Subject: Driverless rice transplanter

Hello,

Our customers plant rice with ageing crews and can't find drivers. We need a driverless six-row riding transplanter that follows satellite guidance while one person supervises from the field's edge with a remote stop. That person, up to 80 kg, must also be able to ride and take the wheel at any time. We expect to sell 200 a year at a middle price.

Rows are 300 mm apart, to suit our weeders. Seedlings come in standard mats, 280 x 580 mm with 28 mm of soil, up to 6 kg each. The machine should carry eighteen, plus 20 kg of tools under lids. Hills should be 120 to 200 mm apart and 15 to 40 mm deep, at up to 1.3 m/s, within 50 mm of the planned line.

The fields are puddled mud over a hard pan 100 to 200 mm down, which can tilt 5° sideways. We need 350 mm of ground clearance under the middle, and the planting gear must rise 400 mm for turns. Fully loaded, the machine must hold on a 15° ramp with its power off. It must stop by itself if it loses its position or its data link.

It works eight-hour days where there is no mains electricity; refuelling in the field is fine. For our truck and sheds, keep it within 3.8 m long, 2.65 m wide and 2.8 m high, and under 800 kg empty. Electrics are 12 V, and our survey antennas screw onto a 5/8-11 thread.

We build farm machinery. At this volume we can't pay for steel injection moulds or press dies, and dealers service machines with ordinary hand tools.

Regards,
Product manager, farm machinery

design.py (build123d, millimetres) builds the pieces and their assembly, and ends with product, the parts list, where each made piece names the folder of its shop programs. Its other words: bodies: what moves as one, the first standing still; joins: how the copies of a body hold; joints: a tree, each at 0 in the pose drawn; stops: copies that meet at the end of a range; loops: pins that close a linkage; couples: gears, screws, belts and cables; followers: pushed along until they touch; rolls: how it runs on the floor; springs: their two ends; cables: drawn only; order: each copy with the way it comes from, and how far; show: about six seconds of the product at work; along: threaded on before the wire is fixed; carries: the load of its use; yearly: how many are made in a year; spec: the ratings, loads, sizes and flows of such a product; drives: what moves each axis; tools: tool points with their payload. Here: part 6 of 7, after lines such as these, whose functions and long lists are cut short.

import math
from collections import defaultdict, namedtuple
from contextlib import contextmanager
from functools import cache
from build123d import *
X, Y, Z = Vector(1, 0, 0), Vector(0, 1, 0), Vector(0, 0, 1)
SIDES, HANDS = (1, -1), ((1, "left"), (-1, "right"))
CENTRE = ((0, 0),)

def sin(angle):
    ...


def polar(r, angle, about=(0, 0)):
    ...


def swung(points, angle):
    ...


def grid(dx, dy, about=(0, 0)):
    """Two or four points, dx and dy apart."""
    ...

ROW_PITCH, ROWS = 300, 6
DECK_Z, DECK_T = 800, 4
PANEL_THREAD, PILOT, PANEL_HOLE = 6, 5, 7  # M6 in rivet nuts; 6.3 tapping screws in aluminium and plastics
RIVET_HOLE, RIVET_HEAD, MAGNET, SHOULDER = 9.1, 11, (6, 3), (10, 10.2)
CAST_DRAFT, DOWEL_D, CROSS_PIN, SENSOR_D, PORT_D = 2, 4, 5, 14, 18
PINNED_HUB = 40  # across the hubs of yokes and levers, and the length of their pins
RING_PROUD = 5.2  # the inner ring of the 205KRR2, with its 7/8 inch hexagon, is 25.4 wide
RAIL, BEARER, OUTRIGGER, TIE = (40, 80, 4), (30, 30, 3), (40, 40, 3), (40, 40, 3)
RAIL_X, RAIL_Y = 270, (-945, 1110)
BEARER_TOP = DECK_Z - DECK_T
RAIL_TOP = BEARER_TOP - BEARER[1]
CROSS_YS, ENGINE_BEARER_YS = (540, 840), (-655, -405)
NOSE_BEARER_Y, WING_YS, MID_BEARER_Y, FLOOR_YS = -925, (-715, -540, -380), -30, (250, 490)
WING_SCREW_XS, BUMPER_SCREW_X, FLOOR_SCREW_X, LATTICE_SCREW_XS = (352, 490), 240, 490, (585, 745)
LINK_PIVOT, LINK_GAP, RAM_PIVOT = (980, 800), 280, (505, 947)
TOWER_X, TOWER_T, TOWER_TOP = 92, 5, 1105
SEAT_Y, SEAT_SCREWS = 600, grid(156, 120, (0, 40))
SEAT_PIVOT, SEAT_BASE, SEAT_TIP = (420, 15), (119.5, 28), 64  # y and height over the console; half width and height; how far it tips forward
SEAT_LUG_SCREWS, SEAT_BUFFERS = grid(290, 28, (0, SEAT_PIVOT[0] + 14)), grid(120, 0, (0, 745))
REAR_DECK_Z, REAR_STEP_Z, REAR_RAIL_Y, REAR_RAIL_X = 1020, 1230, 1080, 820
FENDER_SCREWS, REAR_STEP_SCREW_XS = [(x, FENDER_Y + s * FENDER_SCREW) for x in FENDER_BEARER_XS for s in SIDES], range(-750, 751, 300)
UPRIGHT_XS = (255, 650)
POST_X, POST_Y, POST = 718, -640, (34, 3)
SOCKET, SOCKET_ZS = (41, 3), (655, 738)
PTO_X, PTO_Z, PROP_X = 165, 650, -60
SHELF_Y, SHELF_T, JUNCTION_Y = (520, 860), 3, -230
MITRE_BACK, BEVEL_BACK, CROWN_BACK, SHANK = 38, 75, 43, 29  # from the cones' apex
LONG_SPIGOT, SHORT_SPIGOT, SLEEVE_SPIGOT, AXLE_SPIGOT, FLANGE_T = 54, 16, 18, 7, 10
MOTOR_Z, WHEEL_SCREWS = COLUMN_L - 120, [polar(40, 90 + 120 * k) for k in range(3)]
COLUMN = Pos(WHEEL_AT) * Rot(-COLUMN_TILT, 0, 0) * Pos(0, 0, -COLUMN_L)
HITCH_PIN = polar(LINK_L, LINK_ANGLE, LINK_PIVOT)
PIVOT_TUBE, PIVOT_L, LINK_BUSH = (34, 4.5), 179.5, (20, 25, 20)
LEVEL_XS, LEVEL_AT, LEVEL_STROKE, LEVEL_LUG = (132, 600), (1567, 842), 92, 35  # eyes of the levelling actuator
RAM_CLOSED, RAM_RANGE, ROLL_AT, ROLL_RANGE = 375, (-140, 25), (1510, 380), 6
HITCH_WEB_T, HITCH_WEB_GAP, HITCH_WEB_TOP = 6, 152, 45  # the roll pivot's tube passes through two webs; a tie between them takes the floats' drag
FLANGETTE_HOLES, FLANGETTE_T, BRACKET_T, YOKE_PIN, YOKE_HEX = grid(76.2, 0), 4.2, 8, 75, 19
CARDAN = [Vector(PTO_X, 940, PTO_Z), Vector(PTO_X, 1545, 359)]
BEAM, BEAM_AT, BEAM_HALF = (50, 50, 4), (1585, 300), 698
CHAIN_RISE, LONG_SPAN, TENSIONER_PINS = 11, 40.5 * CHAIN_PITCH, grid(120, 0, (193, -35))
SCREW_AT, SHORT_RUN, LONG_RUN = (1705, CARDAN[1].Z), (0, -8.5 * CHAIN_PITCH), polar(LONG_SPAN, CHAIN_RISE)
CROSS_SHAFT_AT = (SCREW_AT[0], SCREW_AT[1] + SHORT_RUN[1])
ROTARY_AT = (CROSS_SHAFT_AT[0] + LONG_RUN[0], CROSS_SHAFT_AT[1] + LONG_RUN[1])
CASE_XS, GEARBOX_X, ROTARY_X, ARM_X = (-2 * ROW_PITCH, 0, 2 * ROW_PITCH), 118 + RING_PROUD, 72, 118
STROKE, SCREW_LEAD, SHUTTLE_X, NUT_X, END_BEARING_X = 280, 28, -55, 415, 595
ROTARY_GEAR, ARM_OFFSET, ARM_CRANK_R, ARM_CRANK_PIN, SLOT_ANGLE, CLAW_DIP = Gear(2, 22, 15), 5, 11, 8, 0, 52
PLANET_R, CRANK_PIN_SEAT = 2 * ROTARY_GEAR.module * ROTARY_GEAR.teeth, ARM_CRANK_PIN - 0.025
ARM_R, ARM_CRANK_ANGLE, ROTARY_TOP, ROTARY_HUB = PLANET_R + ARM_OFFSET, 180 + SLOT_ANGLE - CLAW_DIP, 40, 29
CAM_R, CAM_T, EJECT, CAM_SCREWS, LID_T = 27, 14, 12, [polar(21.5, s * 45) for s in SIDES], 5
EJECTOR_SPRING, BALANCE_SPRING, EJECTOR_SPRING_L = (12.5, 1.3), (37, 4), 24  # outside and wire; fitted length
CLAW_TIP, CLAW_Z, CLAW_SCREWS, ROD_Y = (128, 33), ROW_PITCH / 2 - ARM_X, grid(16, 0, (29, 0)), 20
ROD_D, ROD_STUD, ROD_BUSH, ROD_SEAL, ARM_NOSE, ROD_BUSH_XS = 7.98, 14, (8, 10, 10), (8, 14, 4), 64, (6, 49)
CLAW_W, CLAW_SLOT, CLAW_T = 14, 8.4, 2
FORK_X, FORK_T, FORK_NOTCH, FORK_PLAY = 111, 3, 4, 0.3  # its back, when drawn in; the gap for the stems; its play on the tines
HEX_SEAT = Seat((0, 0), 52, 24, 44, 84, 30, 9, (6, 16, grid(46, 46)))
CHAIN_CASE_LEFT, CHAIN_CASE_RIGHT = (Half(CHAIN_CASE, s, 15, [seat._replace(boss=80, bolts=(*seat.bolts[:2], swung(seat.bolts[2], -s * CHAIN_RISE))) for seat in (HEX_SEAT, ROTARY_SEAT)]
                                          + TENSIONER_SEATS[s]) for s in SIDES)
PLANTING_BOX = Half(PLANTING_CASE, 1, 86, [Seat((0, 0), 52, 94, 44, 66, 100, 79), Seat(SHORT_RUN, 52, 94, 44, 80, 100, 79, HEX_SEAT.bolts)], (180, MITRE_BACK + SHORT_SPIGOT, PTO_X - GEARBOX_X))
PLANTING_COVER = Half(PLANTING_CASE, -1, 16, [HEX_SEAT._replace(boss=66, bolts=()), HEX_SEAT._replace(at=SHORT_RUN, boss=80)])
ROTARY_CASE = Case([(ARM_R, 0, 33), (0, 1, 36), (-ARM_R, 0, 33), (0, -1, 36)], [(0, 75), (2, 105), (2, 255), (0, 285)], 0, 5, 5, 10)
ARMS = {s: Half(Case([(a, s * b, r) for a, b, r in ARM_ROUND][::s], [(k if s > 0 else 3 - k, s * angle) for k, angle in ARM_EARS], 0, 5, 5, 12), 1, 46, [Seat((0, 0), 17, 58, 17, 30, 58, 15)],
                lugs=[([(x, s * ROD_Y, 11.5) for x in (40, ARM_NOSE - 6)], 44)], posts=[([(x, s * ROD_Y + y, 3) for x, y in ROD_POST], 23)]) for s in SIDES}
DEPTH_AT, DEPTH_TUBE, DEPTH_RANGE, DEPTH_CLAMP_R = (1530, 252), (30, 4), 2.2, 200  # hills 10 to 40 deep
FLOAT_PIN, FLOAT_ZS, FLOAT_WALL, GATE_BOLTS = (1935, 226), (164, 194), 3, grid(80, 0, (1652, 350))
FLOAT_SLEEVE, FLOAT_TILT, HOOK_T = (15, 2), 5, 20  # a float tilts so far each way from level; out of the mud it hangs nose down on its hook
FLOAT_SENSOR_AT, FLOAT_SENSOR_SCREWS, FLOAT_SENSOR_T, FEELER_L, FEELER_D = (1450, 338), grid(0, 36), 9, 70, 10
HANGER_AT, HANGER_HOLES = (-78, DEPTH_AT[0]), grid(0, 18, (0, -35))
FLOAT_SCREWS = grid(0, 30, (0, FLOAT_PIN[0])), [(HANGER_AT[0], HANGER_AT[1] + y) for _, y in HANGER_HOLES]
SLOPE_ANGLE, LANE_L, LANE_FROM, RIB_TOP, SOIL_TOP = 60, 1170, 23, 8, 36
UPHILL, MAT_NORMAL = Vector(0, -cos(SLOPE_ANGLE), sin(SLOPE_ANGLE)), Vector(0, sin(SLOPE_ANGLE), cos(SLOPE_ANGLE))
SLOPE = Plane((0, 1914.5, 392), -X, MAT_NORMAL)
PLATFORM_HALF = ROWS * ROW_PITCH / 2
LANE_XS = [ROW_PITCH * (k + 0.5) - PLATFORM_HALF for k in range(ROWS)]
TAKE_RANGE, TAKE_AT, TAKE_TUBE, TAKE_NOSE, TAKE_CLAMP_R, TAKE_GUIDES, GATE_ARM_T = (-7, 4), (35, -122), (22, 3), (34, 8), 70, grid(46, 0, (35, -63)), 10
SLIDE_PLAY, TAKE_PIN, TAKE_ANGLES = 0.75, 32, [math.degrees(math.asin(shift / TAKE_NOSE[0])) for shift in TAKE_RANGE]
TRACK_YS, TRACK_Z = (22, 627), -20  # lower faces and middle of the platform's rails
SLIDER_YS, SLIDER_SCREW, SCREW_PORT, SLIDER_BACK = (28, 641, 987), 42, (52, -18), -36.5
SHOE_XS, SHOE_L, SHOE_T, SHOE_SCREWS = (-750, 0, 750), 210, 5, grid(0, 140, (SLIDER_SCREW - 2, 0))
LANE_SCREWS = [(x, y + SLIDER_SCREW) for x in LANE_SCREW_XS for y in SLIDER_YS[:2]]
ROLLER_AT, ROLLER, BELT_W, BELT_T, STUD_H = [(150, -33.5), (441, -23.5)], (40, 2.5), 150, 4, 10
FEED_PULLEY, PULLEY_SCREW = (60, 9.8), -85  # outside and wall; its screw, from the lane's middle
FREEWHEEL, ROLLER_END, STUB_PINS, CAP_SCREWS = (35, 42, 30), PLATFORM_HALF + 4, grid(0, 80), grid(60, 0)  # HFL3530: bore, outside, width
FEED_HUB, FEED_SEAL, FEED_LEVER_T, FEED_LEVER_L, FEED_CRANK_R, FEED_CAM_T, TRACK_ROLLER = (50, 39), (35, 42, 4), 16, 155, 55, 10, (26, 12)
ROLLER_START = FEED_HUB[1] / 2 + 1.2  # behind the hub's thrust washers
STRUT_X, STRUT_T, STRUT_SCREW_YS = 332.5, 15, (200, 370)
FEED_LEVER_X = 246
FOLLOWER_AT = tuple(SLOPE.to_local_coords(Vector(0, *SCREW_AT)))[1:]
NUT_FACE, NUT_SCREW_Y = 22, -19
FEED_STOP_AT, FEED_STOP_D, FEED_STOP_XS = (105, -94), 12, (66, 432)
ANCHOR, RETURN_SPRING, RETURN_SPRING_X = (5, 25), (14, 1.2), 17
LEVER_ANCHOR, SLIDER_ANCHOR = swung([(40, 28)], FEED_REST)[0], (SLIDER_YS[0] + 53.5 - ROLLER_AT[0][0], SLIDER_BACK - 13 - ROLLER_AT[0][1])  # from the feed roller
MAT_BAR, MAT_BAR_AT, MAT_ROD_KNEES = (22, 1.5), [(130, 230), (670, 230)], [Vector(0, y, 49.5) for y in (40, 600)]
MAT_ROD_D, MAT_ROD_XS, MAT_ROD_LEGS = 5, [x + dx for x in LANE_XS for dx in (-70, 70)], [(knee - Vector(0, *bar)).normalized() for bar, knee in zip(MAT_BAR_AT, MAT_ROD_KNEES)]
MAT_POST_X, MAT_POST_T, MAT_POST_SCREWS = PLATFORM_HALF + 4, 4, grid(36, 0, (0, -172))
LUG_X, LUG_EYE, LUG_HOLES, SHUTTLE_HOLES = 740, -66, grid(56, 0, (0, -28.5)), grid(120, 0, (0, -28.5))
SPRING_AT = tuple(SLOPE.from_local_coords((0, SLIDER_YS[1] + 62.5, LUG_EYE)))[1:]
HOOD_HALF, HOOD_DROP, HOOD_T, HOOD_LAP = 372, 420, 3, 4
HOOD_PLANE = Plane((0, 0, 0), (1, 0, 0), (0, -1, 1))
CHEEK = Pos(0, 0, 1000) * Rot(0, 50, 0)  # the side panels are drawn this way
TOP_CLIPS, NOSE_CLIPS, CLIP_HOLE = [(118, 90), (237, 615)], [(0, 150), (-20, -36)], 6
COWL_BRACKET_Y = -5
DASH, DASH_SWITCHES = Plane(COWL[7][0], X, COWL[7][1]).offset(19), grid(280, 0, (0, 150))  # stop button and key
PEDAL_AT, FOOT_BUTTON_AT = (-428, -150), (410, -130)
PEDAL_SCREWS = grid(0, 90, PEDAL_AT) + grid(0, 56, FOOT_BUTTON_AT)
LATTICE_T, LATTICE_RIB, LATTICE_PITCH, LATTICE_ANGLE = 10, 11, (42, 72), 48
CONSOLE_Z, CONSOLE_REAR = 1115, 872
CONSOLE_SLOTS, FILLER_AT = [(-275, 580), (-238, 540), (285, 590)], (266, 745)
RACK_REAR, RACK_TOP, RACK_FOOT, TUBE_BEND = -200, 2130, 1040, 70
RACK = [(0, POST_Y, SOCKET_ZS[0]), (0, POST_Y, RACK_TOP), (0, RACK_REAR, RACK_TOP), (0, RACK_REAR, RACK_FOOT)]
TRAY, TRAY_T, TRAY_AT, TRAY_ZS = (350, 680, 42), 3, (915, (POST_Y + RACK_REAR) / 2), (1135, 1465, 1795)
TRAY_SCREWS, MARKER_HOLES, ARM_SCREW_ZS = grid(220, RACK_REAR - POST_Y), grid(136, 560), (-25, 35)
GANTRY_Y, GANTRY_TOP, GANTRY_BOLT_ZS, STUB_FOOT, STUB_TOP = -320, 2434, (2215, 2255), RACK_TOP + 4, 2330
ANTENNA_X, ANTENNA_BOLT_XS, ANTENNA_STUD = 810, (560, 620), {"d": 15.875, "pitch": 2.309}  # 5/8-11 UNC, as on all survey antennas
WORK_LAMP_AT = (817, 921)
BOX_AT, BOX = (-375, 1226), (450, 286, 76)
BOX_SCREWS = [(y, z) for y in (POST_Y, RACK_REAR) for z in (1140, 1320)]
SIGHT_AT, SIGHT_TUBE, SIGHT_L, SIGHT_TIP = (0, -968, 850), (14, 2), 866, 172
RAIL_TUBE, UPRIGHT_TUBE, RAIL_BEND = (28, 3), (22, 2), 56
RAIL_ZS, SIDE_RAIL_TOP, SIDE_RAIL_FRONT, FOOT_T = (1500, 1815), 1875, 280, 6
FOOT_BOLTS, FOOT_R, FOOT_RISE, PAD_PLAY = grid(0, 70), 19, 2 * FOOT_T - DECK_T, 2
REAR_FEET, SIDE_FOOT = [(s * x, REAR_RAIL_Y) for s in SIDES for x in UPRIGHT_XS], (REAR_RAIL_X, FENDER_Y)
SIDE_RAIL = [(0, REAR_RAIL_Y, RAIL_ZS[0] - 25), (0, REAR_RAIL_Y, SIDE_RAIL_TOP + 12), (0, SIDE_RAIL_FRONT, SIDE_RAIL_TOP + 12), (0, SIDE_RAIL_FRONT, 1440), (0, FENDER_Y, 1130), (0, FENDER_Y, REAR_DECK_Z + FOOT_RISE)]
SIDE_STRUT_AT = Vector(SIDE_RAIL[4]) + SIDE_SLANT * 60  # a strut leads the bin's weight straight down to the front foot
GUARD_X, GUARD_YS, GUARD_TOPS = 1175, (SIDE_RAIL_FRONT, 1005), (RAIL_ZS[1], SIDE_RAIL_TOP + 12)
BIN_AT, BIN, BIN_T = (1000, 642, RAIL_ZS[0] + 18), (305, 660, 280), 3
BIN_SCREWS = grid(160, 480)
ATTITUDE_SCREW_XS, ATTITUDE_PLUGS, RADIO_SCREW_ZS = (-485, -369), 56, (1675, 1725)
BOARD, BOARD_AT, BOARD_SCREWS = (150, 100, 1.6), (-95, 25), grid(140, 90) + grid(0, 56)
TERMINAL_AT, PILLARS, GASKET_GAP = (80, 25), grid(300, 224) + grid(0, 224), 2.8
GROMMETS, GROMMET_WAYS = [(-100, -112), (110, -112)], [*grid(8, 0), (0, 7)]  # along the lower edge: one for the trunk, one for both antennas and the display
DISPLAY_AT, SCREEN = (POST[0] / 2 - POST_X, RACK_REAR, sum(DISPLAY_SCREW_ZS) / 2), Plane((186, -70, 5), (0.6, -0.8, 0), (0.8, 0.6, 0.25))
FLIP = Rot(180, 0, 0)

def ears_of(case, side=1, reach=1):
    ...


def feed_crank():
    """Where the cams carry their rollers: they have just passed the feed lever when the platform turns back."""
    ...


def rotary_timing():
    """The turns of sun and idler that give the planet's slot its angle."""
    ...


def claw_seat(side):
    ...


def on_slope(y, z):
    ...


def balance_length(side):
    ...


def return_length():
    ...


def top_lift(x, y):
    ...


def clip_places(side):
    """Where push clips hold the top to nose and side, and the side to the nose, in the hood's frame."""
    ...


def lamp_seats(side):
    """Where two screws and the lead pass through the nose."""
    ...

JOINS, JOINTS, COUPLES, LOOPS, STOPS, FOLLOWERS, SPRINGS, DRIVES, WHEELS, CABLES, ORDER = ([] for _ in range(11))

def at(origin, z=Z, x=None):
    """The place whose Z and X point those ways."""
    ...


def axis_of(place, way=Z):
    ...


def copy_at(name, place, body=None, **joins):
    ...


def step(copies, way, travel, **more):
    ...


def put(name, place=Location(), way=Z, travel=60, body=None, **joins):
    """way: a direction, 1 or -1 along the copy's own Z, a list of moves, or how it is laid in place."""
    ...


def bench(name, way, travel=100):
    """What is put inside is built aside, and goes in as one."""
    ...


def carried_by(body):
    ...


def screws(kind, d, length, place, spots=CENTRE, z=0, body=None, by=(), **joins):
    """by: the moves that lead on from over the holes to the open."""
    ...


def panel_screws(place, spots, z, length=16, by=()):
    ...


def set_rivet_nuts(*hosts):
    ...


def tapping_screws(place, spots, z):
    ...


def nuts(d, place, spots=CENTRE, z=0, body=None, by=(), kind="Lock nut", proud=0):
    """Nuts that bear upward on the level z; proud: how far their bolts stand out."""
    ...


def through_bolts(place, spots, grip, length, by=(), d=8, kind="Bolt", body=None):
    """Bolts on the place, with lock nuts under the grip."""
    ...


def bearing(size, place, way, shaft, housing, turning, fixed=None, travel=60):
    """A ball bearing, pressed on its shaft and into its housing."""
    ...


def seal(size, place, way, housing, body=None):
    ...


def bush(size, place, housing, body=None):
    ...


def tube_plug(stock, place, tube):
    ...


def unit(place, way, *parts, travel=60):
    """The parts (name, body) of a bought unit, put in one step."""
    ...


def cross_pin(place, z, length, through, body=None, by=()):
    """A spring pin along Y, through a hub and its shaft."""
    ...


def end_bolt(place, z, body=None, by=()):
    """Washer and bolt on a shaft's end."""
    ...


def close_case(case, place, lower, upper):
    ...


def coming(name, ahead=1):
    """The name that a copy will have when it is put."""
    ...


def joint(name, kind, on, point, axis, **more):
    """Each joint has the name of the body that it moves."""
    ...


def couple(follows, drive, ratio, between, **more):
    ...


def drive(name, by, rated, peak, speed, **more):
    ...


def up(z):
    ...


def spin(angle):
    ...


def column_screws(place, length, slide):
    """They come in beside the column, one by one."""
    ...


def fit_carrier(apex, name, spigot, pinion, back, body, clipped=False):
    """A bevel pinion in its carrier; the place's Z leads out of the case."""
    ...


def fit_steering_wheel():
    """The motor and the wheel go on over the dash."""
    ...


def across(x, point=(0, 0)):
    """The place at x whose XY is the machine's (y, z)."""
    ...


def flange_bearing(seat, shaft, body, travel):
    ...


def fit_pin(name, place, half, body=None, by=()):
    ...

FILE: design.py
def weld_planting_frame():
    y, z = BEAM_AT
    beam = put("Planting beam", across(-BEAM_HALF, BEAM_AT))
    arm = put("Roll arm", at((0, y - BEAM[0] / 2, z), -Y), -Y, weld=beam)
    put("Float sensor lug", across(-BEAM[0] / 2 - BRACKET_T, FLOAT_SENSOR_AT), -X, weld=arm)
    for dy, under in ((-TOWER_X, arm), (TOWER_X + TOWER_T, beam)):
        put("Roll lug", at((0, ROLL_AT[0] + dy, ROLL_AT[1]), -Y), weld=under)
    for x in [x + dx for x in CASE_XS for dx in (-35, 30)] + [GEARBOX_X - 35, GEARBOX_X + 100]:
        put("Case bracket", across(x, CROSS_SHAFT_AT), Y, weld=beam)
    for s in SIDES:
        put("Screw bracket", across(s * (END_BEARING_X + BRACKET_T / 2) - BRACKET_T / 2, SCREW_AT), weld=beam)
    for s in SIDES:
        put("Gate arm", across(s * BEAM_HALF - GATE_ARM_T * (s > 0)), Y + Z, weld=beam)
    posts = [put("Rail post", Pos(s * 650, on_slope(TRACK_YS[1], TRACK_Z - 2)[0], z + BEAM[1] / 2), weld=beam) for s in SIDES]
    put("Leveller lug", at((LEVEL_XS[1], *LEVEL_AT), Y, -X), -X, weld=posts[0])
    put("Platform rail", along_slope(-PLATFORM_HALF - STROKE / 2, (TRACK_YS[1] + 15, TRACK_Z)), UPHILL, weld=posts)


def along_slope(x, point=(0, 0)):
    """The place at the platform's x whose X is up the slope and whose Y is out of the mats."""
    return SLOPE.location * at((x, *point), X)


def fit_gate():
    """The lower rail with the gate, and the levers that set how much the claws take."""
    outside = [s * BEAM_HALF - GATE_ARM_T * (s < 0) for s in SIDES]
    with bench("gate", UPHILL, 150), carried_by("take"):
        rail = put("Platform rail", along_slope(-PLATFORM_HALF - STROKE / 2, (TRACK_YS[0] + 15, TRACK_Z)))
        put("Gate", SLOPE.location, 1, weld=rail)
        slides = [put("Rail slide", along_slope(s * (BEAM_HALF + SLIDE_PLAY) - BRACKET_T * (s < 0)), -MAT_NORMAL, weld=rail) for s in SIDES]
    with carried_by("take lever"):
        cheeks = [along_slope(x, TAKE_AT) for x in (FEED_STOP_XS[0], FEED_STOP_XS[1] - GATE_ARM_T)]
        with bench("feed stop", UPHILL, 150):
            bar = put("Feed stop", along_slope(FEED_STOP_XS[0], FEED_STOP_AT))
            arms = [put("Feed stop arm", cheek, -s, 20, weld=bar) for s, cheek in zip(SIDES, cheeks)]
        shaft = put("Take shaft", along_slope(-BEAM_HALF - GATE_ARM_T - 4, TAKE_AT) * spin(TAKE_PIN), 1, 2 * BEAM_HALF + 40)
        for arm, cheek in zip(arms, cheeks):
            cross_pin(cheek * spin(TAKE_PIN), GATE_ARM_T / 2, PINNED_HUB, [arm, shaft])
    for s, x in zip(SIDES, outside):
        face = SLOPE.location * at((s * BEAM_HALF, 0, 0), X * s)
        guides = [put("Shoulder screw", face * Pos(y, s * z), 1, 30) for y, z in TAKE_GUIDES]
        with carried_by("take lever"):
            lever = put("Take lever", along_slope(x, TAKE_AT), s, 30)
            cross_pin(along_slope(x, TAKE_AT) * spin(TAKE_PIN + 180), GATE_ARM_T / 2, PINNED_HUB, [lever, shaft], by=[axis_of(face) * 450])
            clamp, = through_bolts(face * up(GATE_ARM_T), [(TAKE_AT[0] + TAKE_CLAMP_R, s * TAKE_AT[1])], 2 * GATE_ARM_T, 40, d=10)
    joint("take lever", "hinge", "levelling", along_slope(0, TAKE_AT).position, X, range=TAKE_ANGLES, holds_by=[lever, "Gate arm-1"])
    joint("take", "slide", "levelling", along_slope(0, TAKE_GUIDES[0]).position, UPHILL, range=TAKE_RANGE)
    LOOPS.append({"type": "slot", "between": ["take", "take lever"], "at": along_slope(BEAM_HALF + GATE_ARM_T / 2, (TAKE_AT[0], TAKE_AT[1] + TAKE_NOSE[0])).position, "axis": X, "along": MAT_NORMAL})
    STOPS.extend({"joint": "take lever", "at": angle, "between": [clamp, "Gate arm-1"]} for angle in TAKE_ANGLES)
    STOPS.extend({"joint": "take", "at": shift, "between": [slides[1], guides[0]]} for shift in TAKE_RANGE)


def build_chain_case(names, halves, level, chain, bodies, inside, rise=0, shaft=None):
    """Two halves round a chain; shaft: one that is built in, on round bores. In hexagon bores a short slave bar keeps rings, sprocket and spacer in line until their shaft pushes it out."""
    place, sliding = level * spin(rise), ("205KRR", [], "Sprocket")
    ends = [sliding, ("6204", coming(shaft), "Rotary sprocket") if shaft else sliding]
    lower, spots = put(names[1], place * FLIP), [place * Pos(*seat.at) * spin(-rise) for seat in halves[0].seats[:2]]
    for spot, body, (size, journal, _) in zip(spots, bodies, ends):
        bearing(size, spot * up(-HEX_SEAT.shoulder), 1, journal, lower, body)
    if shaft:
        put(shaft, spots[1], 1, 130, bodies[1])
    sprockets = [put(name, spot, 1, 120, body) for spot, body, (*_, name) in zip(spots, bodies, ends)]
    couple(bodies[1], bodies[0], None, sprockets[::-1], belt=put(chain, level, "wound"))
    inside(place)
    with bench(coming(names[0]).lower(), X, 110):
        upper = put(names[0], place)
        for spot, body, seat, (size, journal, _) in zip(spots, bodies, halves[0].seats, ends):
            bearing(size, spot * up(seat.mouth), -1, journal, upper, body, travel=100)
    close_case(halves[0].case, place, lower, upper)


def claw_dip(radial):
    """How far a claw points below the horizon when its arm has that bearing from the rotary axis."""
    return CLAW_DIP - math.degrees(math.asin(ARM_OFFSET / ARM_CRANK_R * sin(radial - SLOT_ANGLE)))


def fit_planting_arm(s, centre, shaft, case, body, radial):
    """centre: the arm's axis in the middle of the chain case."""
    back, over = (Vector(0, *polar(1, claw_dip(radial) + turn)) for turn in (0, 90))
    place, cam_x = at(centre + X * s * ARM_X, X * s, -back), ROTARY_X + ROTARY_TOP + CAM_T / 2
    put("Arm seal", place * up(-LID_T), 1, 75, case, press=coming("Rotary case outer", 0))
    cam = put("Ejector cam", at(centre + X * (s * cam_x - CAM_T / 2), X) * spin(radial), X * s, 70, case)
    screws("Cap screw", 4, 20, at(centre + X * s * cam_x, X * s), swung(CAM_SCREWS, radial), CAM_T / 2, case, [Z * 60, (Y + Z) * 500])
    line, ejector = centre + X * s * (ARM_X + CLAW_Z) + over * ROD_Y, body.replace("arm", "push rod")
    with bench(body, X * s, 75), carried_by(body):
        arm = put("Planting arm left" if s > 0 else "Planting arm right", place)
        for x in ROD_BUSH_XS:
            put("Rod bush", at(line - back * x, -back), 1, 70, press=arm)
        seal(ROD_SEAL, at(line - back * (ARM_NOSE - ROD_SEAL[2]), -back), 1, arm)
        follower = put("Cam follower", at(place.position + back * (CAM_R + 3 - 3 * s), back * s, over), -X * s, body=ejector)
        spring = put("Ejector spring", at(line + back * (CAM_R + 6), back), -X * s)
        buffer = put("Ejector buffer", at(line + back * CAM_R, -back), -X * s, body=ejector, press=coming("Push rod"))
        put("Push rod", at(line + back * CAM_R, -back), 1, 140, ejector)
        fork = at(line - back * FORK_X, -back, back.cross(axis_of(place * claw_seat(-s).location)))
        put("Push fork", fork, 1, 20, ejector)
        screws("Button screw", 5, 8, fork, z=FORK_T, body=ejector)
        put("Arm lid", at(centre + X * (s * (ARM_X - LID_T / 2) + LID_T / 2), -X, -back), -X * s)
        screws("Cap screw", 5, 16, place, ears_of(ARMS[-s].case), ARMS[-s].case.ear - 1)
        put("Claw", place * claw_seat(-s).location, 1, 10)
        screws("Button screw", 5, 8, place * claw_seat(-s).location, CLAW_SCREWS, CLAW_T)
    cross_pin(place * spin(s * ARM_CRANK_ANGLE), 52, 28, [arm, shaft], body)
    joint(ejector, "slide", body, line, -back, range=[0, EJECT])
    STOPS.append({"joint": ejector, "at": EJECT, "between": [buffer, arm]})
    FOLLOWERS.append({"joint": ejector, "between": [follower, cam], "toward": 1})
    SPRINGS.append({"copy": spring, "from": [ejector, line + back * (CAM_R + 6)], "to": [body, line + back * (CAM_R + 6 + EJECTOR_SPRING_L)]})


def fit_rotary_case(s, x, body):
    """A fixed sun and two idlers keep the slots of both planets at one angle."""
    row, half = LANE_XS.index(x + s * ROW_PITCH / 2) + 1, ROTARY_GEAR.width / 2
    place, gears = at((x + s * ROTARY_X, *ROTARY_AT), X * s), across(x + s * ROTARY_X - half, ROTARY_AT)
    ends, shafts = [(k, f"{row}{letter}", 90 - 90 * k) for k, letter in zip(SIDES, "ab")], []
    sun_turn, idler_turn = rotary_timing()
    put("Sun plate", across(x + s * 33 - 3, ROTARY_AT), X * s, 100)
    screws("Cap screw", 6, 16, place, grid(66, 0), 36 - ROTARY_X)
    put("Rotary sleeve", place * up(HEX_SEAT.shoulder - ROTARY_X), 1, 100, body)
    with bench(f"rotary case {row}", X * s, 100), carried_by(body):
        inner = put("Rotary case inner", place * FLIP)
        bearing("6007", place * up(-22), 1, coming("Sun gear"), inner, "levelling")
        sun = put("Sun gear", place * spin(s * sun_turn) * up(half) * FLIP, -1, 80, "levelling")
        for k, name, _ in ends:
            screws("Dowel", 12, 32, place, [(k * PLANET_R / 2, 0)], -16, press=[inner, coming("Rotary case outer")] if k > 0 else inner)
            screws("Dowel", 12, 32, place, [(k * PLANET_R, 0)], -25, press=inner)
            idler = put("Idler gear", gears * Pos(k * PLANET_R / 2, 0) * spin(idler_turn), X * s, body=f"idler {name}")
            gear = put("Planet gear", at((place * Pos(k * PLANET_R, 0, -half)).position, X * s, (0, *polar(1, SLOT_ANGLE))), 1, body=f"planet {name}")
            joint(f"idler {name}", "hinge", body, place.position + Y * k * PLANET_R / 2, X)
            joint(f"planet {name}", "hinge", body, place.position + Y * k * PLANET_R, X)
            couple(f"idler {name}", body, 1, (idler, sun), planet=True)
            couple(f"planet {name}", f"idler {name}", -1, (gear, idler))
        with bench(f"rotary lid {row}", X * s, 100):
            outer = put("Rotary case outer", place)
            for k, name, radial in ends:
                crank = at(place.position + Y * k * ARM_R, X * s, (0, *polar(-1, claw_dip(radial) + ARM_CRANK_ANGLE)))
                bearing("3003", crank * up(22), -1, coming("Arm shaft"), outer, f"arm {name}")
                shafts.append(put("Arm shaft", crank, -1, 110, f"arm {name}"))
                put("Crank pin", crank * Pos(ARM_CRANK_R, 0, 20) * FLIP, 1, 14, f"arm {name}", press=shafts[-1])
                joint(f"arm {name}", "hinge", body, (crank * up(29)).position, X)
                LOOPS.append({"type": "slot", "between": [f"planet {name}", f"arm {name}"], "at": (crank * Pos(ARM_CRANK_R, 0, 10)).position, "axis": X, "along": (0, *polar(1, SLOT_ANGLE))})
        close_case(ROTARY_CASE, place, inner, outer)
    end_bolt(place, ROTARY_HUB, body, [X * s * 20, Z * 500])
    for (k, name, radial), shaft in zip(ends, shafts):
        fit_planting_arm(s, Vector(x, ROTARY_AT[0] + k * ARM_R, ROTARY_AT[1]), shaft, body, f"arm {name}", radial)


def fit_planting_drive():
    """Gives the copies of the feed cams' rollers."""
    box, apex = across(GEARBOX_X, SCREW_AT), at((PTO_X, *SCREW_AT), -Y)
    joint("planting input", "hinge", "levelling", apex.position, Y)
    joint("shuttle screw", "hinge", "levelling", apex.position, X)
    joint("cross shaft", "hinge", "levelling", (0, *CROSS_SHAFT_AT), X)

    def mitre_and_spacer(place):
        put("Mitre wheel", across(PTO_X, SCREW_AT) * FLIP, X, body="shuttle screw")
        put("Sprocket spacer", place * Pos(*SHORT_RUN, HEX_SEAT.mouth - RING_PROUD), X, body="cross shaft")

    def tensioner(place):
        screws("Dowel", DOWEL_D, 32, place, TENSIONER_PINS, -16, press=coming("Chain case right", 0))
        put("Chain tensioner", place, X)

    with bench("planting box", Y):
        build_chain_case(("Planting box", "Planting box cover"), (PLANTING_BOX, PLANTING_COVER), box, "Short chain", ("shuttle screw", "cross shaft"), mitre_and_spacer)
        pinion = fit_carrier(apex, "Short carrier", SHORT_SPIGOT, "Planting pinion", MITRE_BACK, "planting input", True)
    couple("shuttle screw", "planting input", -1, (coming("Mitre wheel", 0), pinion))
    for k, x in enumerate(CASE_XS, 1):
        joint(f"rotary {k}", "hinge", "levelling", (x, *ROTARY_AT), X)
        with bench(f"chain case {k}", -Z, 100):
            build_chain_case(("Chain case left", "Chain case right"), (CHAIN_CASE_LEFT, CHAIN_CASE_RIGHT), across(x, CROSS_SHAFT_AT), "Long chain", ("cross shaft", f"rotary {k}"), tensioner, CHAIN_RISE, "Rotary shaft")
    for x, s in [(x + s * 35, s) for x in CASE_XS for s in SIDES] + [(GEARBOX_X - 35, -1), (GEARBOX_X + 105, 1)]:
        screws("Cap screw", 6, 16, at((x, *CROSS_SHAFT_AT), X * s), grid(46, 46))
    half = CASE_XS[2] + HEX_SEAT.shoulder + RING_PROUD
    put("Cross shaft", across(-half, CROSS_SHAFT_AT), X, 2 * half + 20, "cross shaft")
    for s in SIDES:
        end_bolt(at((0, *CROSS_SHAFT_AT), X * s), half, "cross shaft")
    for k, x in enumerate(CASE_XS, 1):
        for s in SIDES:
            fit_rotary_case(s, x, f"rotary {k}")
    with bench("feed camshaft", [-X * 62, Z * 110]), carried_by("shuttle screw"):
        shaft = put("Feed camshaft", across(-END_BEARING_X - 30, SCREW_AT))
        cams = []
        for s in SIDES:
            cheek = s * (STROKE / 2 + FEED_LEVER_T / 2 + 1) - FEED_LEVER_X
            put("Feed cam", across(cheek + (s - 1) * FEED_CAM_T / 2, SCREW_AT), X * s, 400, weld=shaft)
            cams.append(put("Track roller", at((across(cheek, SCREW_AT) * Pos(*feed_crank())).position, -X * s), 1, 15))
    follower = SLOPE.location * at((-NUT_X - SHUTTLE_X, *FOLLOWER_AT), -X, Z)
    step(screw := [copy_at("Shuttle follower", follower, "shuttle nut"), copy_at("Shuttle screw", across(0, SCREW_AT), "shuttle screw")], [X * 62, Z * 110], 0)
    for s, end in zip(SIDES, (screw[1], shaft)):
        flange_bearing(at((s * (END_BEARING_X + BRACKET_T), *SCREW_AT), X * s), end, "shuttle screw", 35)
    ends = [s * STROKE / 2 - SHUTTLE_X for s in (-1, 1)]
    joint("shuttle nut", "slide", "levelling", follower.position, X, range=ends)
    joint("shuttle", "slide", "take", SLOPE.from_local_coords((0, TRACK_YS[0] + 15, TRACK_Z)), X, range=ends)
    LOOPS.append({"type": "slot", "between": ["shuttle", "shuttle nut"], "at": (follower * Pos(NUT_FACE + 2.5, NUT_SCREW_Y)).position, "axis": MAT_NORMAL, "along": UPHILL})
    couple("shuttle nut", "shuttle screw", SCREW_LEAD / 360, screw, unit=True)
    STOPS.extend({"joint": "shuttle nut", "at": end, "between": screw} for end in ends)
    return cams


def fit_platform(cams):
    deck = SLOPE.location * Pos(-SHUTTLE_X, 0)
    side = lambda x, point=(0, 0): deck * at((x, *point), X)
    hub = side(FEED_LEVER_X, ROLLER_AT[0])
    with carried_by("shuttle"):
        with bench("platform", [UPHILL * 24, UPHILL * 50 + MAT_NORMAL * 90, MAT_NORMAL * 160]):
            sliders = [put("Slider", side(0, (SLIDER_YS[0], 0)))]
            lanes = [put("Lane", deck * Pos(x, LANE_FROM), 1) for x in LANE_XS]
            sliders += [put("Slider", side(0, (y, 0)), -MAT_NORMAL) for y in SLIDER_YS[1:]]
            tapping_screws(deck, [(x + dx, y) for x in LANE_XS for dx, y in LANE_SCREWS], 2.5)
            for x in LANE_XS:
                put("Lane spacer", deck * Pos(x, SLIDER_YS[2] + SLIDER_SCREW, 2.5), 1)
                put("Lane extension", deck * Pos(x, SLIDER_YS[2] + SLIDER_SCREW, RIB_TOP), 1)
            tapping_screws(deck, [(x, SLIDER_YS[2] + SLIDER_SCREW) for x in LANE_XS], RIB_TOP + 4)
            for s in SIDES:
                put("Side board", side(s * (PLATFORM_HALF + 2) - 2), s)
                tapping_screws(deck * at((s * PLATFORM_HALF, 0, SCREW_PORT[1]), X * s), [(y + SCREW_PORT[0], 0) for y in SLIDER_YS], 4)
            for name, place in [(name, side(x, (y, 0))) for x in SHOE_XS for name, y in zip(("Slide shoe", "Upper shoe"), SLIDER_YS)]:
                put(name, place, -MAT_NORMAL)
                tapping_screws(place * Plane.XZ.location, SHOE_SCREWS, SHOE_T - SLIDER_BACK)
            arm = deck * at((-NUT_X, SLIDER_YS[0] + 65, 0), -Y)
            put("Shuttle arm", arm, -MAT_NORMAL)
            step([copy_at("Shuttle arm screw", arm * Rot(0, 180, 0) * Pos(*p)) for p in SHUTTLE_HOLES], [UPHILL * 18, -MAT_NORMAL * 200], 0)
            pulleys, belts = [], []
            for x in LANE_XS:
                with bench(coming("Feed belt").lower(), -MAT_NORMAL):
                    pulleys.append(put("Feed pulley", side(x, ROLLER_AT[0]), body="mat feed"))
                    belts.append(put("Feed belt", side(x), 1, BELT_W + 10))
            for s in SIDES:
                put("Roller strut", side(s * STRUT_X - STRUT_T / 2), -MAT_NORMAL)
                tapping_screws(deck, [(s * STRUT_X, y) for y in STRUT_SCREW_YS], 2.5)
            with bench("feed lever", -MAT_NORMAL), carried_by("feed lever"):
                lever = put("Feed lever", hub * up(-FEED_LEVER_T / 2))
                boss = put("Feed hub", hub, 1, press=lever)
                put("Freewheel", hub * up(-FREEWHEEL[2] / 2), 1, press=boss)
                for end in (hub, hub * FLIP):
                    seal(FEED_SEAL, end * up(FREEWHEEL[2] / 2), 1, boss)
                    put("Thrust washer", end * up(FEED_HUB[1] / 2), 1, 10)
                put("Spring anchor", hub * Pos(*LEVER_ANCHOR, RETURN_SPRING_X), 1, 20, press=lever)
            start, end = ((hub * Pos(*p, RETURN_SPRING_X)).position for p in (SLIDER_ANCHOR, LEVER_ANCHOR))
            put("Spring anchor", at(start, -MAT_NORMAL), 1, 20, press=sliders[0])
            spring = put("Return spring", at(start, end - start), -MAT_NORMAL)
            SPRINGS.append({"copy": spring, "from": ["shuttle", start], "to": ["feed lever", start + (end - start).normalized() * return_length()]})
            with carried_by("mat feed"):
                with bench("feed roller", -axis_of(hub), ROLLER_END + FEED_LEVER_X + 60):
                    driven = put("Long feed roller", hub * FLIP * up(ROLLER_START))
                    put("Feed stub", hub, 1)
                    cross_pin(hub, STUB_PINS[0][1], ROLLER[0], driven)
                cross_pin(hub * spin(180), STUB_PINS[1][1], ROLLER[0], put("Short feed roller", hub * up(ROLLER_START), 1, ROLLER_END))
                tapping_screws(side(0, ROLLER_AT[0]) * Plane.XZ.location, [(0, x + PULLEY_SCREW) for x in LANE_XS], FEED_PULLEY[0] / 2)
            idle = put("Upper roller", side(-ROLLER_END, ROLLER_AT[1]), 1, 2 * ROLLER_END + 10, "upper roller")
            for cap in [deck * at((s * PLATFORM_HALF, *p), X * s) for s in SIDES for p in ROLLER_AT]:
                put("Roller cap", cap, 1, 20)
                tapping_screws(cap, CAP_SCREWS, 9)
        put("Shoulder screw", deck * Pos(-NUT_X, FOLLOWER_AT[0] + NUT_SCREW_Y, FOLLOWER_AT[1] + NUT_FACE - 5), [MAT_NORMAL * 26, -UPHILL * 400], body="shuttle nut")
        for s in SIDES:
            lug = deck * at((s * LUG_X, SLIDER_YS[1] + 65, 0), -Y)
            put("Spring lug", lug, -MAT_NORMAL)
            tapping_screws(lug * Rot(0, 180, 0), LUG_HOLES, 0)
        with bench("mat rods", MAT_NORMAL, 160):
            lower, upper = (deck * at((-MAT_POST_X, *spot), X, leg) for spot, leg in zip(MAT_BAR_AT, MAT_ROD_LEGS))
            bars = [put("Mat bar", lower), coming("Mat bar")]
            for x in MAT_ROD_XS:
                put("Mat rod", deck * Pos(x, 0), axis_of(deck, MAT_ROD_LEGS[0]), weld=bars)
            put("Mat bar", upper, -axis_of(deck, MAT_ROD_LEGS[1]))
            for s in SIDES:
                for bar, spot in zip(bars, MAT_BAR_AT):
                    put("Mat post", side(s * MAT_POST_X - MAT_POST_T * (s < 0), spot), s, weld=bar)
        for inside in [deck * at((s * PLATFORM_HALF, *spot), -X * s, -Y * s) for s in SIDES for spot in MAT_BAR_AT]:
            through_bolts(inside, MAT_POST_SCREWS, MAT_POST_X + MAT_POST_T - PLATFORM_HALF, 16, d=6, kind="Button screw")
        for k in (0, 2, 3, 4, 5):
            put("Seedling mat", deck * Pos(LANE_XS[k], 0), [MAT_NORMAL * 10, UPHILL * 1300], rests=lanes[k])
    for p, body in zip(ROLLER_AT, ("mat feed", "upper roller")):
        joint(body, "hinge", "shuttle", side(0, p).position, X)
    joint("feed lever", "hinge", "shuttle", hub.position, -X, range=[-11, 26])
    couple("upper roller", "mat feed", None, (idle, pulleys[0]), belt=belts[0])
    FOLLOWERS.append({"joint": "feed lever", "between": [lever, "Feed stop-1", *cams], "toward": -1})


def fit_floats():
    with bench("depth shaft", -Z), carried_by("depth"):
        shaft = put("Depth shaft", across(-BEAM_HALF - 8, DEPTH_AT))
        for x in sorted((x + s * 47.5 for x in CASE_XS for s in SIDES), key=abs):
            put("Float arm", across(x - 2.5), X * x, 720, weld=shaft)
        levers = [put("Depth lever", across(s * (BEAM_HALF - 4) - 4, DEPTH_AT), X * s, weld=shaft) for s in SIDES]
    for s in SIDES:
        gate, face = put("Depth gate", across(s * (BEAM_HALF + 2.5) - 2.5), X * s), at((s * (BEAM_HALF + 5), 0, 0), X * s)
        through_bolts(face, [(y, s * z) for y, z in GATE_BOLTS], GATE_ARM_T + 5, 40, d=10)
        with carried_by("depth"):
            tube_plug(RAIL_TUBE, at((s * (BEAM_HALF + 8), *DEPTH_AT), X * s), shaft)  # it has the rail's bore
        clamp, = through_bolts(face, [(DEPTH_AT[0], s * (DEPTH_AT[1] + DEPTH_CLAMP_R))], 13, 40, d=10, body="depth")
    joint("depth", "hinge", "levelling", (0, *DEPTH_AT), X, range=[-DEPTH_RANGE, DEPTH_RANGE], holds_by=[levers[1], gate])
    STOPS.extend({"joint": "depth", "at": s * DEPTH_RANGE, "between": [clamp, gate]} for s in SIDES)
    for k, x in enumerate(CASE_XS, 1):
        hanging = Pos(x, *FLOAT_PIN) * Rot(FLOAT_TILT, 0, 0) * Pos(0, *FLOAT_PIN).inverse()
        top, body = hanging * up(FLOAT_ZS[1]), f"float {k}"
        with carried_by(body):
            with bench(body, -Z):
                set_rivet_nuts(put("Float", hanging))
                put("Float bracket", top * Pos(0, FLOAT_PIN[0]))
                panel_screws(top, FLOAT_SCREWS[0], 3)
                put("Float sleeve", across(x - 45, FLOAT_PIN), X, 95, "depth")
            through_bolts(across(x + 50, FLOAT_PIN), CENTRE, 100, 120, d=10, body="depth")
            hanger = put("Float hanger", top * Pos(*HANGER_AT), axis_of(top, -Y), 100)
            panel_screws(top, FLOAT_SCREWS[1], 3, by=[axis_of(top, -Y) * 300])
        joint(body, "hinge", "depth", (x, *FLOAT_PIN), -X, range=[0, 2 * FLOAT_TILT], holds_by="load")
        STOPS.append({"joint": body, "at": 0, "between": [hanger, shaft]})
    seat = at((-BEAM[0] / 2 - BRACKET_T, *FLOAT_SENSOR_AT), -X)
    drop = axis_of(top).dot(seat.position - Vector(0, *DEPTH_AT)) - DEPTH_TUBE[0] / 2 - HOOK_T - FEELER_D / 2
    step([copy_at("Float sensor", seat), feeler := copy_at("Float feeler", seat * spin(math.degrees(math.asin(drop / FEELER_L)) - FLOAT_TILT), "float feeler")], Z, 60)
    screws("Cap screw", 5, 16, seat, FLOAT_SENSOR_SCREWS, FLOAT_SENSOR_T)
    joint("float feeler", "hinge", "levelling", seat.position, X, range=[-10, 80])
    FOLLOWERS.append({"joint": "float feeler", "between": [feeler, "Float hanger-2"], "toward": -1})


def fit_hitch():
    roll = at((0, *ROLL_AT), -Y)
    with bench("hitch", [Z * 44, -Y * 9, Z * 9, -Y * 250]), carried_by("hitch"):
        tube = put("Pivot tube", roll * up(-PIVOT_L / 2))
        webs = [put("Hitch web", roll * up(s * (HITCH_WEB_GAP + HITCH_WEB_T) / 2 - HITCH_WEB_T / 2), s, weld=tube) for s in SIDES]
        foot = put("Tower tie", across(-TOWER_X, (ROLL_AT[0], ROLL_AT[1] + (PIVOT_TUBE[0] + TIE[1]) / 2)), weld=tube)
        plates = [put("Hitch plate", across(s * (TOWER_X + TOWER_T / 2) - TOWER_T / 2), X * s, weld=[foot, *webs]) for s in SIDES]
        for z in (190, LINK_GAP + 80):
            put("Tower tie", across(-TOWER_X, (HITCH_PIN[0] + 10, HITCH_PIN[1] + z)), -Y, weld=plates)
        put("Leveller lug", at((LEVEL_XS[0], *LEVEL_AT), Y), X, weld=plates[0])
        for end in (roll, roll * FLIP):
            bush(LINK_BUSH, end * up(PIVOT_L / 2), tube)
    fit_pin("Link pin", roll * FLIP, TOWER_X + TOWER_T)
    foot, head = (Vector(x, *LEVEL_AT) - Y * SHOULDER[1] / 2 for x in LEVEL_XS)
    step(actuator := [copy_at("Leveller", at(foot, X, -Z), "leveller barrel"), copy_at("Leveller rod", at(head, -X, Z), "leveller")], -Y, 100)
    for x, body in zip(LEVEL_XS, ("hitch", "levelling")):
        put("Shoulder screw", at((x, *LEVEL_AT), -Y), 1, 30, body)
    joint("levelling", "hinge", "hitch", roll.position, Y)
    joint("leveller barrel", "hinge", "hitch", foot, Y)
    joint("leveller", "slide", "leveller barrel", head, X, range=[-LEVEL_STROKE / 2, LEVEL_STROKE / 2])
    LOOPS.append({"between": ["leveller", "levelling"], "at": head, "axis": Y})
    drive("leveller", actuator, 1000, 1500, 40, brake=True)  # it keeps the unit level by the attitude sensor, 5.7 degrees each way


def fit_balance_springs():
    """They pull on the platform itself, so that their moment grows with that of its weight as it shuttles."""
    for s, hand in HANDS:
        start = Vector(s * (TOWER_X + TOWER_T), *SPRING_AT)
        SPRINGS.append({"copy": put(f"Balance spring {hand}", at(start, X * s), -MAT_NORMAL), "from": ["hitch", start], "to": ["shuttle", start + X * s * balance_length(s)]})


def fit_cardan():
    front, rear = CARDAN
    along = (rear - front).normalized()
    pins = along.cross(X)
    step([copy_at("Front yoke", at(front, -Y), "planting shaft"), copy_at("Cardan cross", at(front, along), "front cross"),
          copy_at("Cardan tube", at(front, along, pins), "cardan tube"), copy_at("Cardan bar", at(rear, -along, pins), "cardan bar"),
          copy_at("Cardan cross", at(rear, along), "rear cross"), copy_at("Rear yoke", at(rear, Y), "planting input")], -Y, 35)
    cross_pin(at(rear, Y, -X), YOKE_PIN, PINNED_HUB, ["Rear yoke-1", "Planting pinion-1"], "planting input")
    joint("front cross", "hinge", "planting shaft", front, X)
    joint("cardan tube", "hinge", "front cross", front, pins)
    joint("cardan bar", "slide", "cardan tube", front, along, range=[-30, 30])
    joint("rear cross", "hinge", "cardan bar", rear, pins)
    LOOPS.extend({"between": ["rear cross", "planting input"], "at": rear + X * s * 26, "axis": X} for s in SIDES)


def fit_planting_unit():
    yoke = at(CARDAN[0], -Y)
    shaft = put("Planting shaft", yoke * up(YOKE_PIN), Y, 400, "planting shaft")
    flange_bearing(at((PTO_X, CROSS_YS[1] - 20, PTO_Z), Y), shaft, "planting shaft", 75)
    with bench("planting unit", Y, 80), carried_by("levelling"):
        weld_planting_frame()
        cams = fit_planting_drive()
        fit_floats()
        fit_gate()
        fit_hitch()
        fit_platform(cams)
        fit_balance_springs()
        fit_cardan()
    cross_pin(yoke, YOKE_PIN, PINNED_HUB, ["Front yoke-1", shaft], "planting shaft")
    for z in (0, LINK_GAP):
        fit_pin("Link pin", up(z) * across(0, HITCH_PIN), TOWER_X + TOWER_T, "hitch", [Z * 60, -X * 1000])

def build_hood():
    hood = HOOD_PLANE.location
    nose, sides = put("Hood nose", hood), {}

    def clip(s, k, lift, panels):
        put("Panel clip", hood * clip_places(s)[k].location * up(lift + HOOD_T), 1, 20, press=panels)

    for s, hand in HANDS:
        put(f"Grille {hand}", hood, -1, 30, glue=nose)
        put(f"Headlamp {hand}", hood, 1)
        for seat in lamp_seats(s)[:2]:
            screws("Tapping screw", 4.2, 9.5, hood * seat.location * FLIP, z=HOOD_LAP + 0.05)
        sides[s] = put(f"Hood side {hand}", hood * Pos(CHEEK.position) * Rot(0, s * CHEEK.orientation.Y, 0), 1)
        for k in (2, 3):
            clip(s, k, 0.05, [sides[s], nose])
    top = put("Hood top", hood, 1)
    for s in SIDES:
        for k, under in enumerate((nose, sides[s])):
            clip(s, k, top_lift(*TOP_CLIPS[k]) + 1.5, [top, under])


def fit_body():
    floor = Location()
    for s, name in zip(SIDES, ("Fuel tank", "Battery")):
        shelf = Pos(s * 175, 690, RAIL_TOP + SHELF_T)
        put(name, shelf, [Z * 5, X * s * 38, Z * 500])
        put("Strap", shelf, travel=400)
        panel_screws(shelf, grid(0, 236), 2)
    put("Junction box", Pos(-RAIL_X, JUNCTION_Y, RAIL_TOP))
    panel_screws(floor, grid(0, 200, (-RAIL_X, JUNCTION_Y)), RAIL_TOP + 4)
    plate = put("Floor plate", up(BEARER_TOP))
    panel_screws(floor, [(s * FLOOR_SCREW_X, y) for s in SIDES for y in (MID_BEARER_Y, *FLOOR_YS)], DECK_Z)
    put("Floor mat", up(DECK_Z), glue=plate)
    put("Bumper", way=[Z * 5, -Y * 250])
    panel_screws(floor, grid(2 * BUMPER_SCREW_X, 0, (0, NOSE_BEARER_Y)), DECK_Z)
    for s, hand in HANDS:
        put(f"Deck wing {hand}")
        for y in WING_YS[1:]:
            put("Hood bracket", at((s * HOOD_HALF, y, DECK_Z), Z, X * s))
        screws("Cap screw", PANEL_THREAD, 20, floor, [(s * WING_SCREW_XS[0], y) for y in WING_YS[1:]], DECK_Z + 3)
        panel_screws(floor, [(s * WING_SCREW_XS[0], WING_YS[0])] + [(s * WING_SCREW_XS[1], y) for y in WING_YS], DECK_Z)
        put("Lattice step", at((0, 0, BEARER_TOP + LATTICE_T * (s < 0)), Z * s, X * s))
        panel_screws(floor, [(s * x, y) for x in LATTICE_SCREW_XS for y in (MID_BEARER_Y, *FLOOR_YS)], BEARER_TOP + LATTICE_T, 25)
        put(f"Fender {hand}", way=[Z * 30, X * s * 550])
        panel_screws(floor, [(s * x, y) for x, y in FENDER_SCREWS], REAR_DECK_Z)
    put("Rear step", travel=220)
    panel_screws(floor, [(x, REAR_RAIL_Y) for x in REAR_STEP_SCREW_XS], REAR_STEP_Z)
    for s in SIDES:
        put("Hood bracket", at((s * 150, COWL_BRACKET_Y, DECK_Z), Z, -Y))
    tapping_screws(floor, grid(300, 0, (0, COWL_BRACKET_Y + 20)), DECK_Z + 3)
    with bench("dash", axis_of(COLUMN), 600):
        put("Dash cowl")
        for name, spot in zip(("Key switch", "Stop button"), DASH_SWITCHES):
            put(name, DASH.location * Pos(*spot), 1)
            put("Switch nut", DASH.location * Pos(*spot, -HOOD_T) * FLIP, 1)
    tapping_screws(at((0, COWL_BRACKET_Y, DECK_Z + 35), Y), grid(300, 0), 7.3)
    with bench("hood", Z - Y, 700):
        build_hood()
    for s in SIDES:
        tapping_screws(at((s * HOOD_HALF, 0, DECK_Z + 35), X * s), [(y, 0) for y in WING_YS[1:]], HOOD_T)


def fit_controls():
    fit_steering_wheel()
    handle = COLUMN * Pos(-200, 0, MOTOR_Z - 12)
    with bench("travel handle", axis_of(COLUMN, -Vector(*polar(1, 30))), 62):
        put("Handle bracket", COLUMN * up(MOTOR_Z - 12))
        pair = unit(handle, axis_of(COLUMN, Y), ("Travel handle base", None), ("Travel handle", "travel handle"))
        screws("Cap screw", 6, 16, handle, grid(60, 0), 6)
    column_screws(COLUMN * up(MOTOR_Z - 12) * Rot(0, 180, 0), 20, 1)
    joint("travel handle", "hinge", "frame", (handle * up(-25)).position, X, range=[-18, 18], holds_by=pair)
    with bench("console", Z, 360):
        put("Seat console")
        for slot, name, lever in zip(CONSOLE_SLOTS, ("lift lock lever", "sensitivity lever", "spacing lever"), ("Short lever", "Short lever", "Long lever")):
            under = Pos(*slot, CONSOLE_Z - DECK_T)
            joint(name, "hinge", "frame", (under * up(-25)).position, X, range=[-25, 25], holds_by=unit(under, -1, ("Lever base", None), (lever, name), travel=200))
            panel_screws(under, grid(0, 180), DECK_T)
    put("Filler collar", Pos(*FILLER_AT, CONSOLE_Z), "opened", press="Fuel tank-1")
    for s in SIDES:
        put("Seat lug", at((s * SEAT_LUG_SCREWS[-1][0], SEAT_PIVOT[0] + 14, CONSOLE_Z), Z, X * s))
    screws("Bolt", 8, 16, up(CONSOLE_Z + 3), SEAT_LUG_SCREWS)
    step(buffers := [copy_at("Seat buffer", Pos(*p, CONSOLE_Z)) for p in SEAT_BUFFERS], Z, 25)
    with bench("seat", Z), carried_by("seat"):
        put("Seat", Pos(0, SEAT_Y, CONSOLE_Z))
        base = put("Seat base", Pos(0, SEAT_Y, CONSOLE_Z), -Z)
        screws("Bolt", 8, 16, Pos(0, SEAT_Y, CONSOLE_Z + SEAT_BASE[1] - 2.5) * Rot(0, 180, 0), SEAT_SCREWS)
    hinge = Vector(0, SEAT_PIVOT[0], CONSOLE_Z + SEAT_PIVOT[1])
    for s in SIDES:
        through_bolts(at(hinge, X * s) * up(SEAT_BASE[0] + 3.3), CENTRE, 5.8, 16, [-Y * 200], 6, "Button screw")
    joint("seat", "hinge", "frame", hinge, X, range=[0, SEAT_TIP], holds_by="hand")
    STOPS.append({"joint": "seat", "at": 0, "between": [base, buffers[0]]})
    unit(Pos(*PEDAL_AT, DECK_Z + 3), Z, ("Pedal base", None), ("Brake pedal", "brake pedal"))
    put("Foot button", Pos(*FOOT_BUTTON_AT, DECK_Z + 3))
    tapping_screws(Location(), PEDAL_SCREWS, DECK_Z + 7)
    joint("brake pedal", "hinge", "frame", (*PEDAL_AT, DECK_Z + 28), X, range=[0, 25], holds_by="hand")
    foot, pivot = Pos(*SIGHT_AT[:2], DECK_Z), at(SIGHT_AT, X)
    put("Sight bracket", foot, -Y)
    through_bolts(foot * up(3), grid(0, 20, (-35, 0)), 3 + DECK_T, 16, d=6, kind="Button screw")
    washer = put("Friction washer", pivot * up(-9), X, 10)
    with bench("sighting rod", -Y), carried_by("sighting rod"):
        rod = put("Sighting rod", Pos(SIGHT_AT) * up(-15))
        put("Sight tip", Pos(SIGHT_AT) * up(SIGHT_L), glue=rod)
    through_bolts(pivot * up(SIGHT_TUBE[0] / 2), CENTRE, SIGHT_TUBE[0] + 5, 30, d=6, kind="Cap screw")
    joint("sighting rod", "hinge", "frame", SIGHT_AT, X, range=[0, 133], holds_by=[washer, rod])


def fit_racks():
    for s in SIDES:
        side, turned = Pos(s * POST_X, 0, 0), spin(90 - 90 * s)
        with bench(f"rack {s:+}", Z, 90):
            post = put("Rack post", side)
            put("Rack stay", at((s * POST_X, POST_Y + POST[0] / 2, RACK_FOOT + 22), Y), X, weld=post)
            put("Gantry socket", side * Pos(0, GANTRY_Y, STUB_FOOT), weld=post)
            put("Lamp guard", side * Pos(0, POST_Y, WORK_LAMP_AT[1]) * turned, X * s, weld=post)
        tube_plug(POST, side * Pos(RACK[-1]) * FLIP, post)
        set_rivet_nuts(post)
        through_bolts(at((s * POST_X, POST_Y - SOCKET[0] / 2, SOCKET_ZS[0]), -Y), [(0, 18), (0, 62)], SOCKET[0], 55)
        lamp = Pos(s * WORK_LAMP_AT[0], POST_Y, WORK_LAMP_AT[1])
        put("Work lamp", lamp, -Y)
        screws("Bolt", 8, 16, lamp * FLIP, z=6)
        for z in TRAY_ZS:
            tray = Pos(s * TRAY_AT[0], TRAY_AT[1], z)
            for y in (POST_Y, RACK_REAR):
                set_rivet_nuts(put("Tray arm", side * Pos(0, y, z) * turned, -Y * s, 40))
                through_bolts(at((s * POST_X, y, z), -Y * s, Z) * up(POST[0] / 2 + 3), [(dz, 0) for dz in ARM_SCREW_ZS], POST[0] + 3, 45, d=6, kind="Button screw")
            under = put("Tray", tray * FLIP)
            panel_screws(tray, TRAY_SCREWS, TRAY_T)
            tray *= up(TRAY_T)
            if z == TRAY_ZS[0]:
                marker = tray * Pos(*MARKER_HOLES[1 + s])
                put("Side marker", marker * up(-TRAY_T), -Z)
                panel_screws(marker, CENTRE, 0)
                if s < 0:
                    under = put("Seedling board", tray, rests=under)
                tray *= Pos(0, 45 - 45 * s, 1.5 - 1.5 * s)
            leaves = put("Seedling leaves", tray * turned, rests=under)
            for y in (-110, 35):
                put("Seedling roll", tray * Pos(-s * 12, y, 88 + 62), travel=20, rests=leaves)
    with bench("gantry", Z, 160):
        put("Gantry", Pos(0, GANTRY_Y, 0))
        for s in SIDES:
            top = at((0, GANTRY_Y, GANTRY_TOP + POST[0] / 2), Z, X * s)
            put("Antenna plate", top)
            through_bolts(top * up(6), [(x, 0) for x in ANTENNA_BOLT_XS], POST[0] + 6, 55)
            put("Antenna", top * Pos(ANTENNA_X, 0, 6))
            put("Antenna bolt", top * Pos(ANTENNA_X, 0) * FLIP, -Z, 22)
    through_bolts(at((0, GANTRY_Y - SOCKET[0] / 2, 0), -Y), [(s * POST_X, z) for s in SIDES for z in GANTRY_BOLT_ZS], SOCKET[0], 55)


def fit_rails():
    r = RAIL_TUBE[0] / 2
    with bench("rear rail", Z):
        rails = {-1: put("Side rail", Pos(-REAR_RAIL_X, 0, 0))}
        bars = [put("Rear bar", at((-REAR_RAIL_X, REAR_RAIL_Y, z), X), X, weld=[rails[-1], coming("Side rail")]) for z in RAIL_ZS]
        rails[1] = put("Side rail", Pos(REAR_RAIL_X, 0, 0), X)
        for s, rail in rails.items():
            for x in UPRIGHT_XS:
                upright = put("Rail upright", Pos(s * x, REAR_RAIL_Y, REAR_STEP_Z + FOOT_RISE), -Z, weld=bars[0])
                put("Rail foot", Pos(s * x, REAR_RAIL_Y, REAR_STEP_Z + FOOT_RISE - FOOT_T), -Z, weld=upright)
            put("Rail foot", Pos(s * SIDE_FOOT[0], SIDE_FOOT[1], REAR_DECK_Z + FOOT_RISE - FOOT_T), -Z, weld=rail)
            strut = put("Side strut", Pos(SIDE_STRUT_AT + X * s * REAR_RAIL_X), weld=rail)
            stay = put("Side stay", at((s * REAR_RAIL_X, SIDE_RAIL_FRONT + r, RAIL_ZS[0]), Y), X * s, weld=[rail, strut])
            guards = [put(f"{end} guard", at((0, y, 0), Z, X * s), X * s, weld=on) for end, y, on in zip(("Front", "Rear"), GUARD_YS, ([rail], [rail, stay]))]
            for end, y, guard in zip(("Front", "Rear"), GUARD_YS, guards):
                put(f"{end} guard bar", Pos(s * BIN_AT[0], y, RAIL_ZS[0] + r), Y, weld=guard)
            bars += [put("Bin bearer", Pos(s * BIN_AT[0] + dx, BIN_AT[1], RAIL_ZS[0] + r), weld=guards) for dx in (-80, 80)]
        set_rivet_nuts(*rails.values(), *bars)
    feet, spots = up(REAR_STEP_Z + FOOT_RISE), [(x + dx, y + dy) for x, y in REAR_FEET for dx, dy in FOOT_BOLTS]
    screws("Cap screw", 8, 25, feet, spots)
    nuts(8, feet, spots, -2 * FOOT_T, by=[X * 50 - Z * 30, Y * 160, Z * 750])
    for s in SIDES:
        through_bolts(Pos(s * SIDE_FOOT[0], SIDE_FOOT[1], REAR_DECK_Z + FOOT_RISE), FOOT_BOLTS, 2 * FOOT_T, 25, kind="Cap screw")
        tube_plug(RAIL_TUBE, Pos(s * REAR_RAIL_X, *SIDE_RAIL[0][1:]) * FLIP, rails[s])
        floor = Pos(s * BIN_AT[0], *BIN_AT[1:])
        tub = put("Bin", floor * FLIP, travel=400)
        panel_screws(floor, BIN_SCREWS, BIN_T)
        put("Bin lid", floor * up(BIN[2] + BIN_T), rests=tub)
        for x, y, z, deck in ((540, 668, REAR_DECK_Z, "Fender left-1" if s > 0 else "Fender right-1"), (465, 985, REAR_STEP_Z, "Rear step-1")):
            tuft = put("Seedling tuft", Pos(s * x, y, z), rests=deck)
            put("Seedling roll", Pos(s * x, y - 8, z + 90 + 62), travel=20, rests=tuft)
    top = Pos(sum(ATTITUDE_SCREW_XS) / 2, REAR_RAIL_Y, RAIL_ZS[1] + r)
    put("Attitude sensor", top)
    panel_screws(top, grid(116, 0), 4)
    back = at((REAR_RAIL_X, REAR_RAIL_Y + r, sum(RADIO_SCREW_ZS) / 2), Y)
    put("Radio", back, 1)
    panel_screws(back, grid(0, 50), 4)


def cable(d, *corners, finish="black rubber"):
    """A cable or hose round its corners; a corner that moves is (body, point)."""
    stations = [(c[0], Vector(c[1])) if isinstance(c, tuple) and isinstance(c[0], str) else ("frame", Vector(c)) for c in corners]
    through = []
    for k, ((body_a, a), (body_b, b)) in enumerate(zip(stations, stations[1:])):
        way, back = (b - a).normalized(), min(4 * d, 0.48 * (b - a).length)
        through += [[body_a, a + way * back * (k > 0), way], [body_b, b - way * back * (k < len(stations) - 2), way]]
    CABLES.append({"d": d, "finish": finish, "through": through})


def fit_electrics():
    box = across(POST[0] / 2 - POST_X, BOX_AT)
    board = box * Pos(*BOARD_AT, 10)
    with bench("control box", X, 80):
        back = put("Box plate", box)
        step([copy_at("Standoff", board * Pos(x, y, -10), press=back) for x, y in BOARD_SCREWS], -X, 12)
        step([copy_at(name, box * Pos(*p), snap=back) for name, p in zip(("Grommet", "Antenna grommet"), GROMMETS)], X, 12)
        put("Box gasket", box * up(3), X, glue=back)
        put("Controller board", board, X)
        screws("Cap screw", 3, 6, board, BOARD_SCREWS, BOARD[2])
        put("Terminal", box * Pos(*TERMINAL_AT, 3), X)
        step([copy_at("Box pillar", box * Pos(*p, 3)) for p in PILLARS], X, 20)
        screws("Cap screw", 6, 16, box * FLIP, [(x, -y) for x, y in PILLARS + grid(80, 0, TERMINAL_AT)])
    panel_screws(across(POST[0] / 2 - POST_X), BOX_SCREWS, 3)
    put("Box cover", box * up(3 + BOX[2]), X, 80)
    screws("Cap screw", 6, 16, box, PILLARS, 3 + BOX[2])
    put("Display", Pos(DISPLAY_AT), X)
    screws("Cap screw", PANEL_THREAD, 20, at(DISPLAY_AT, X), grid(0, 50), 5)
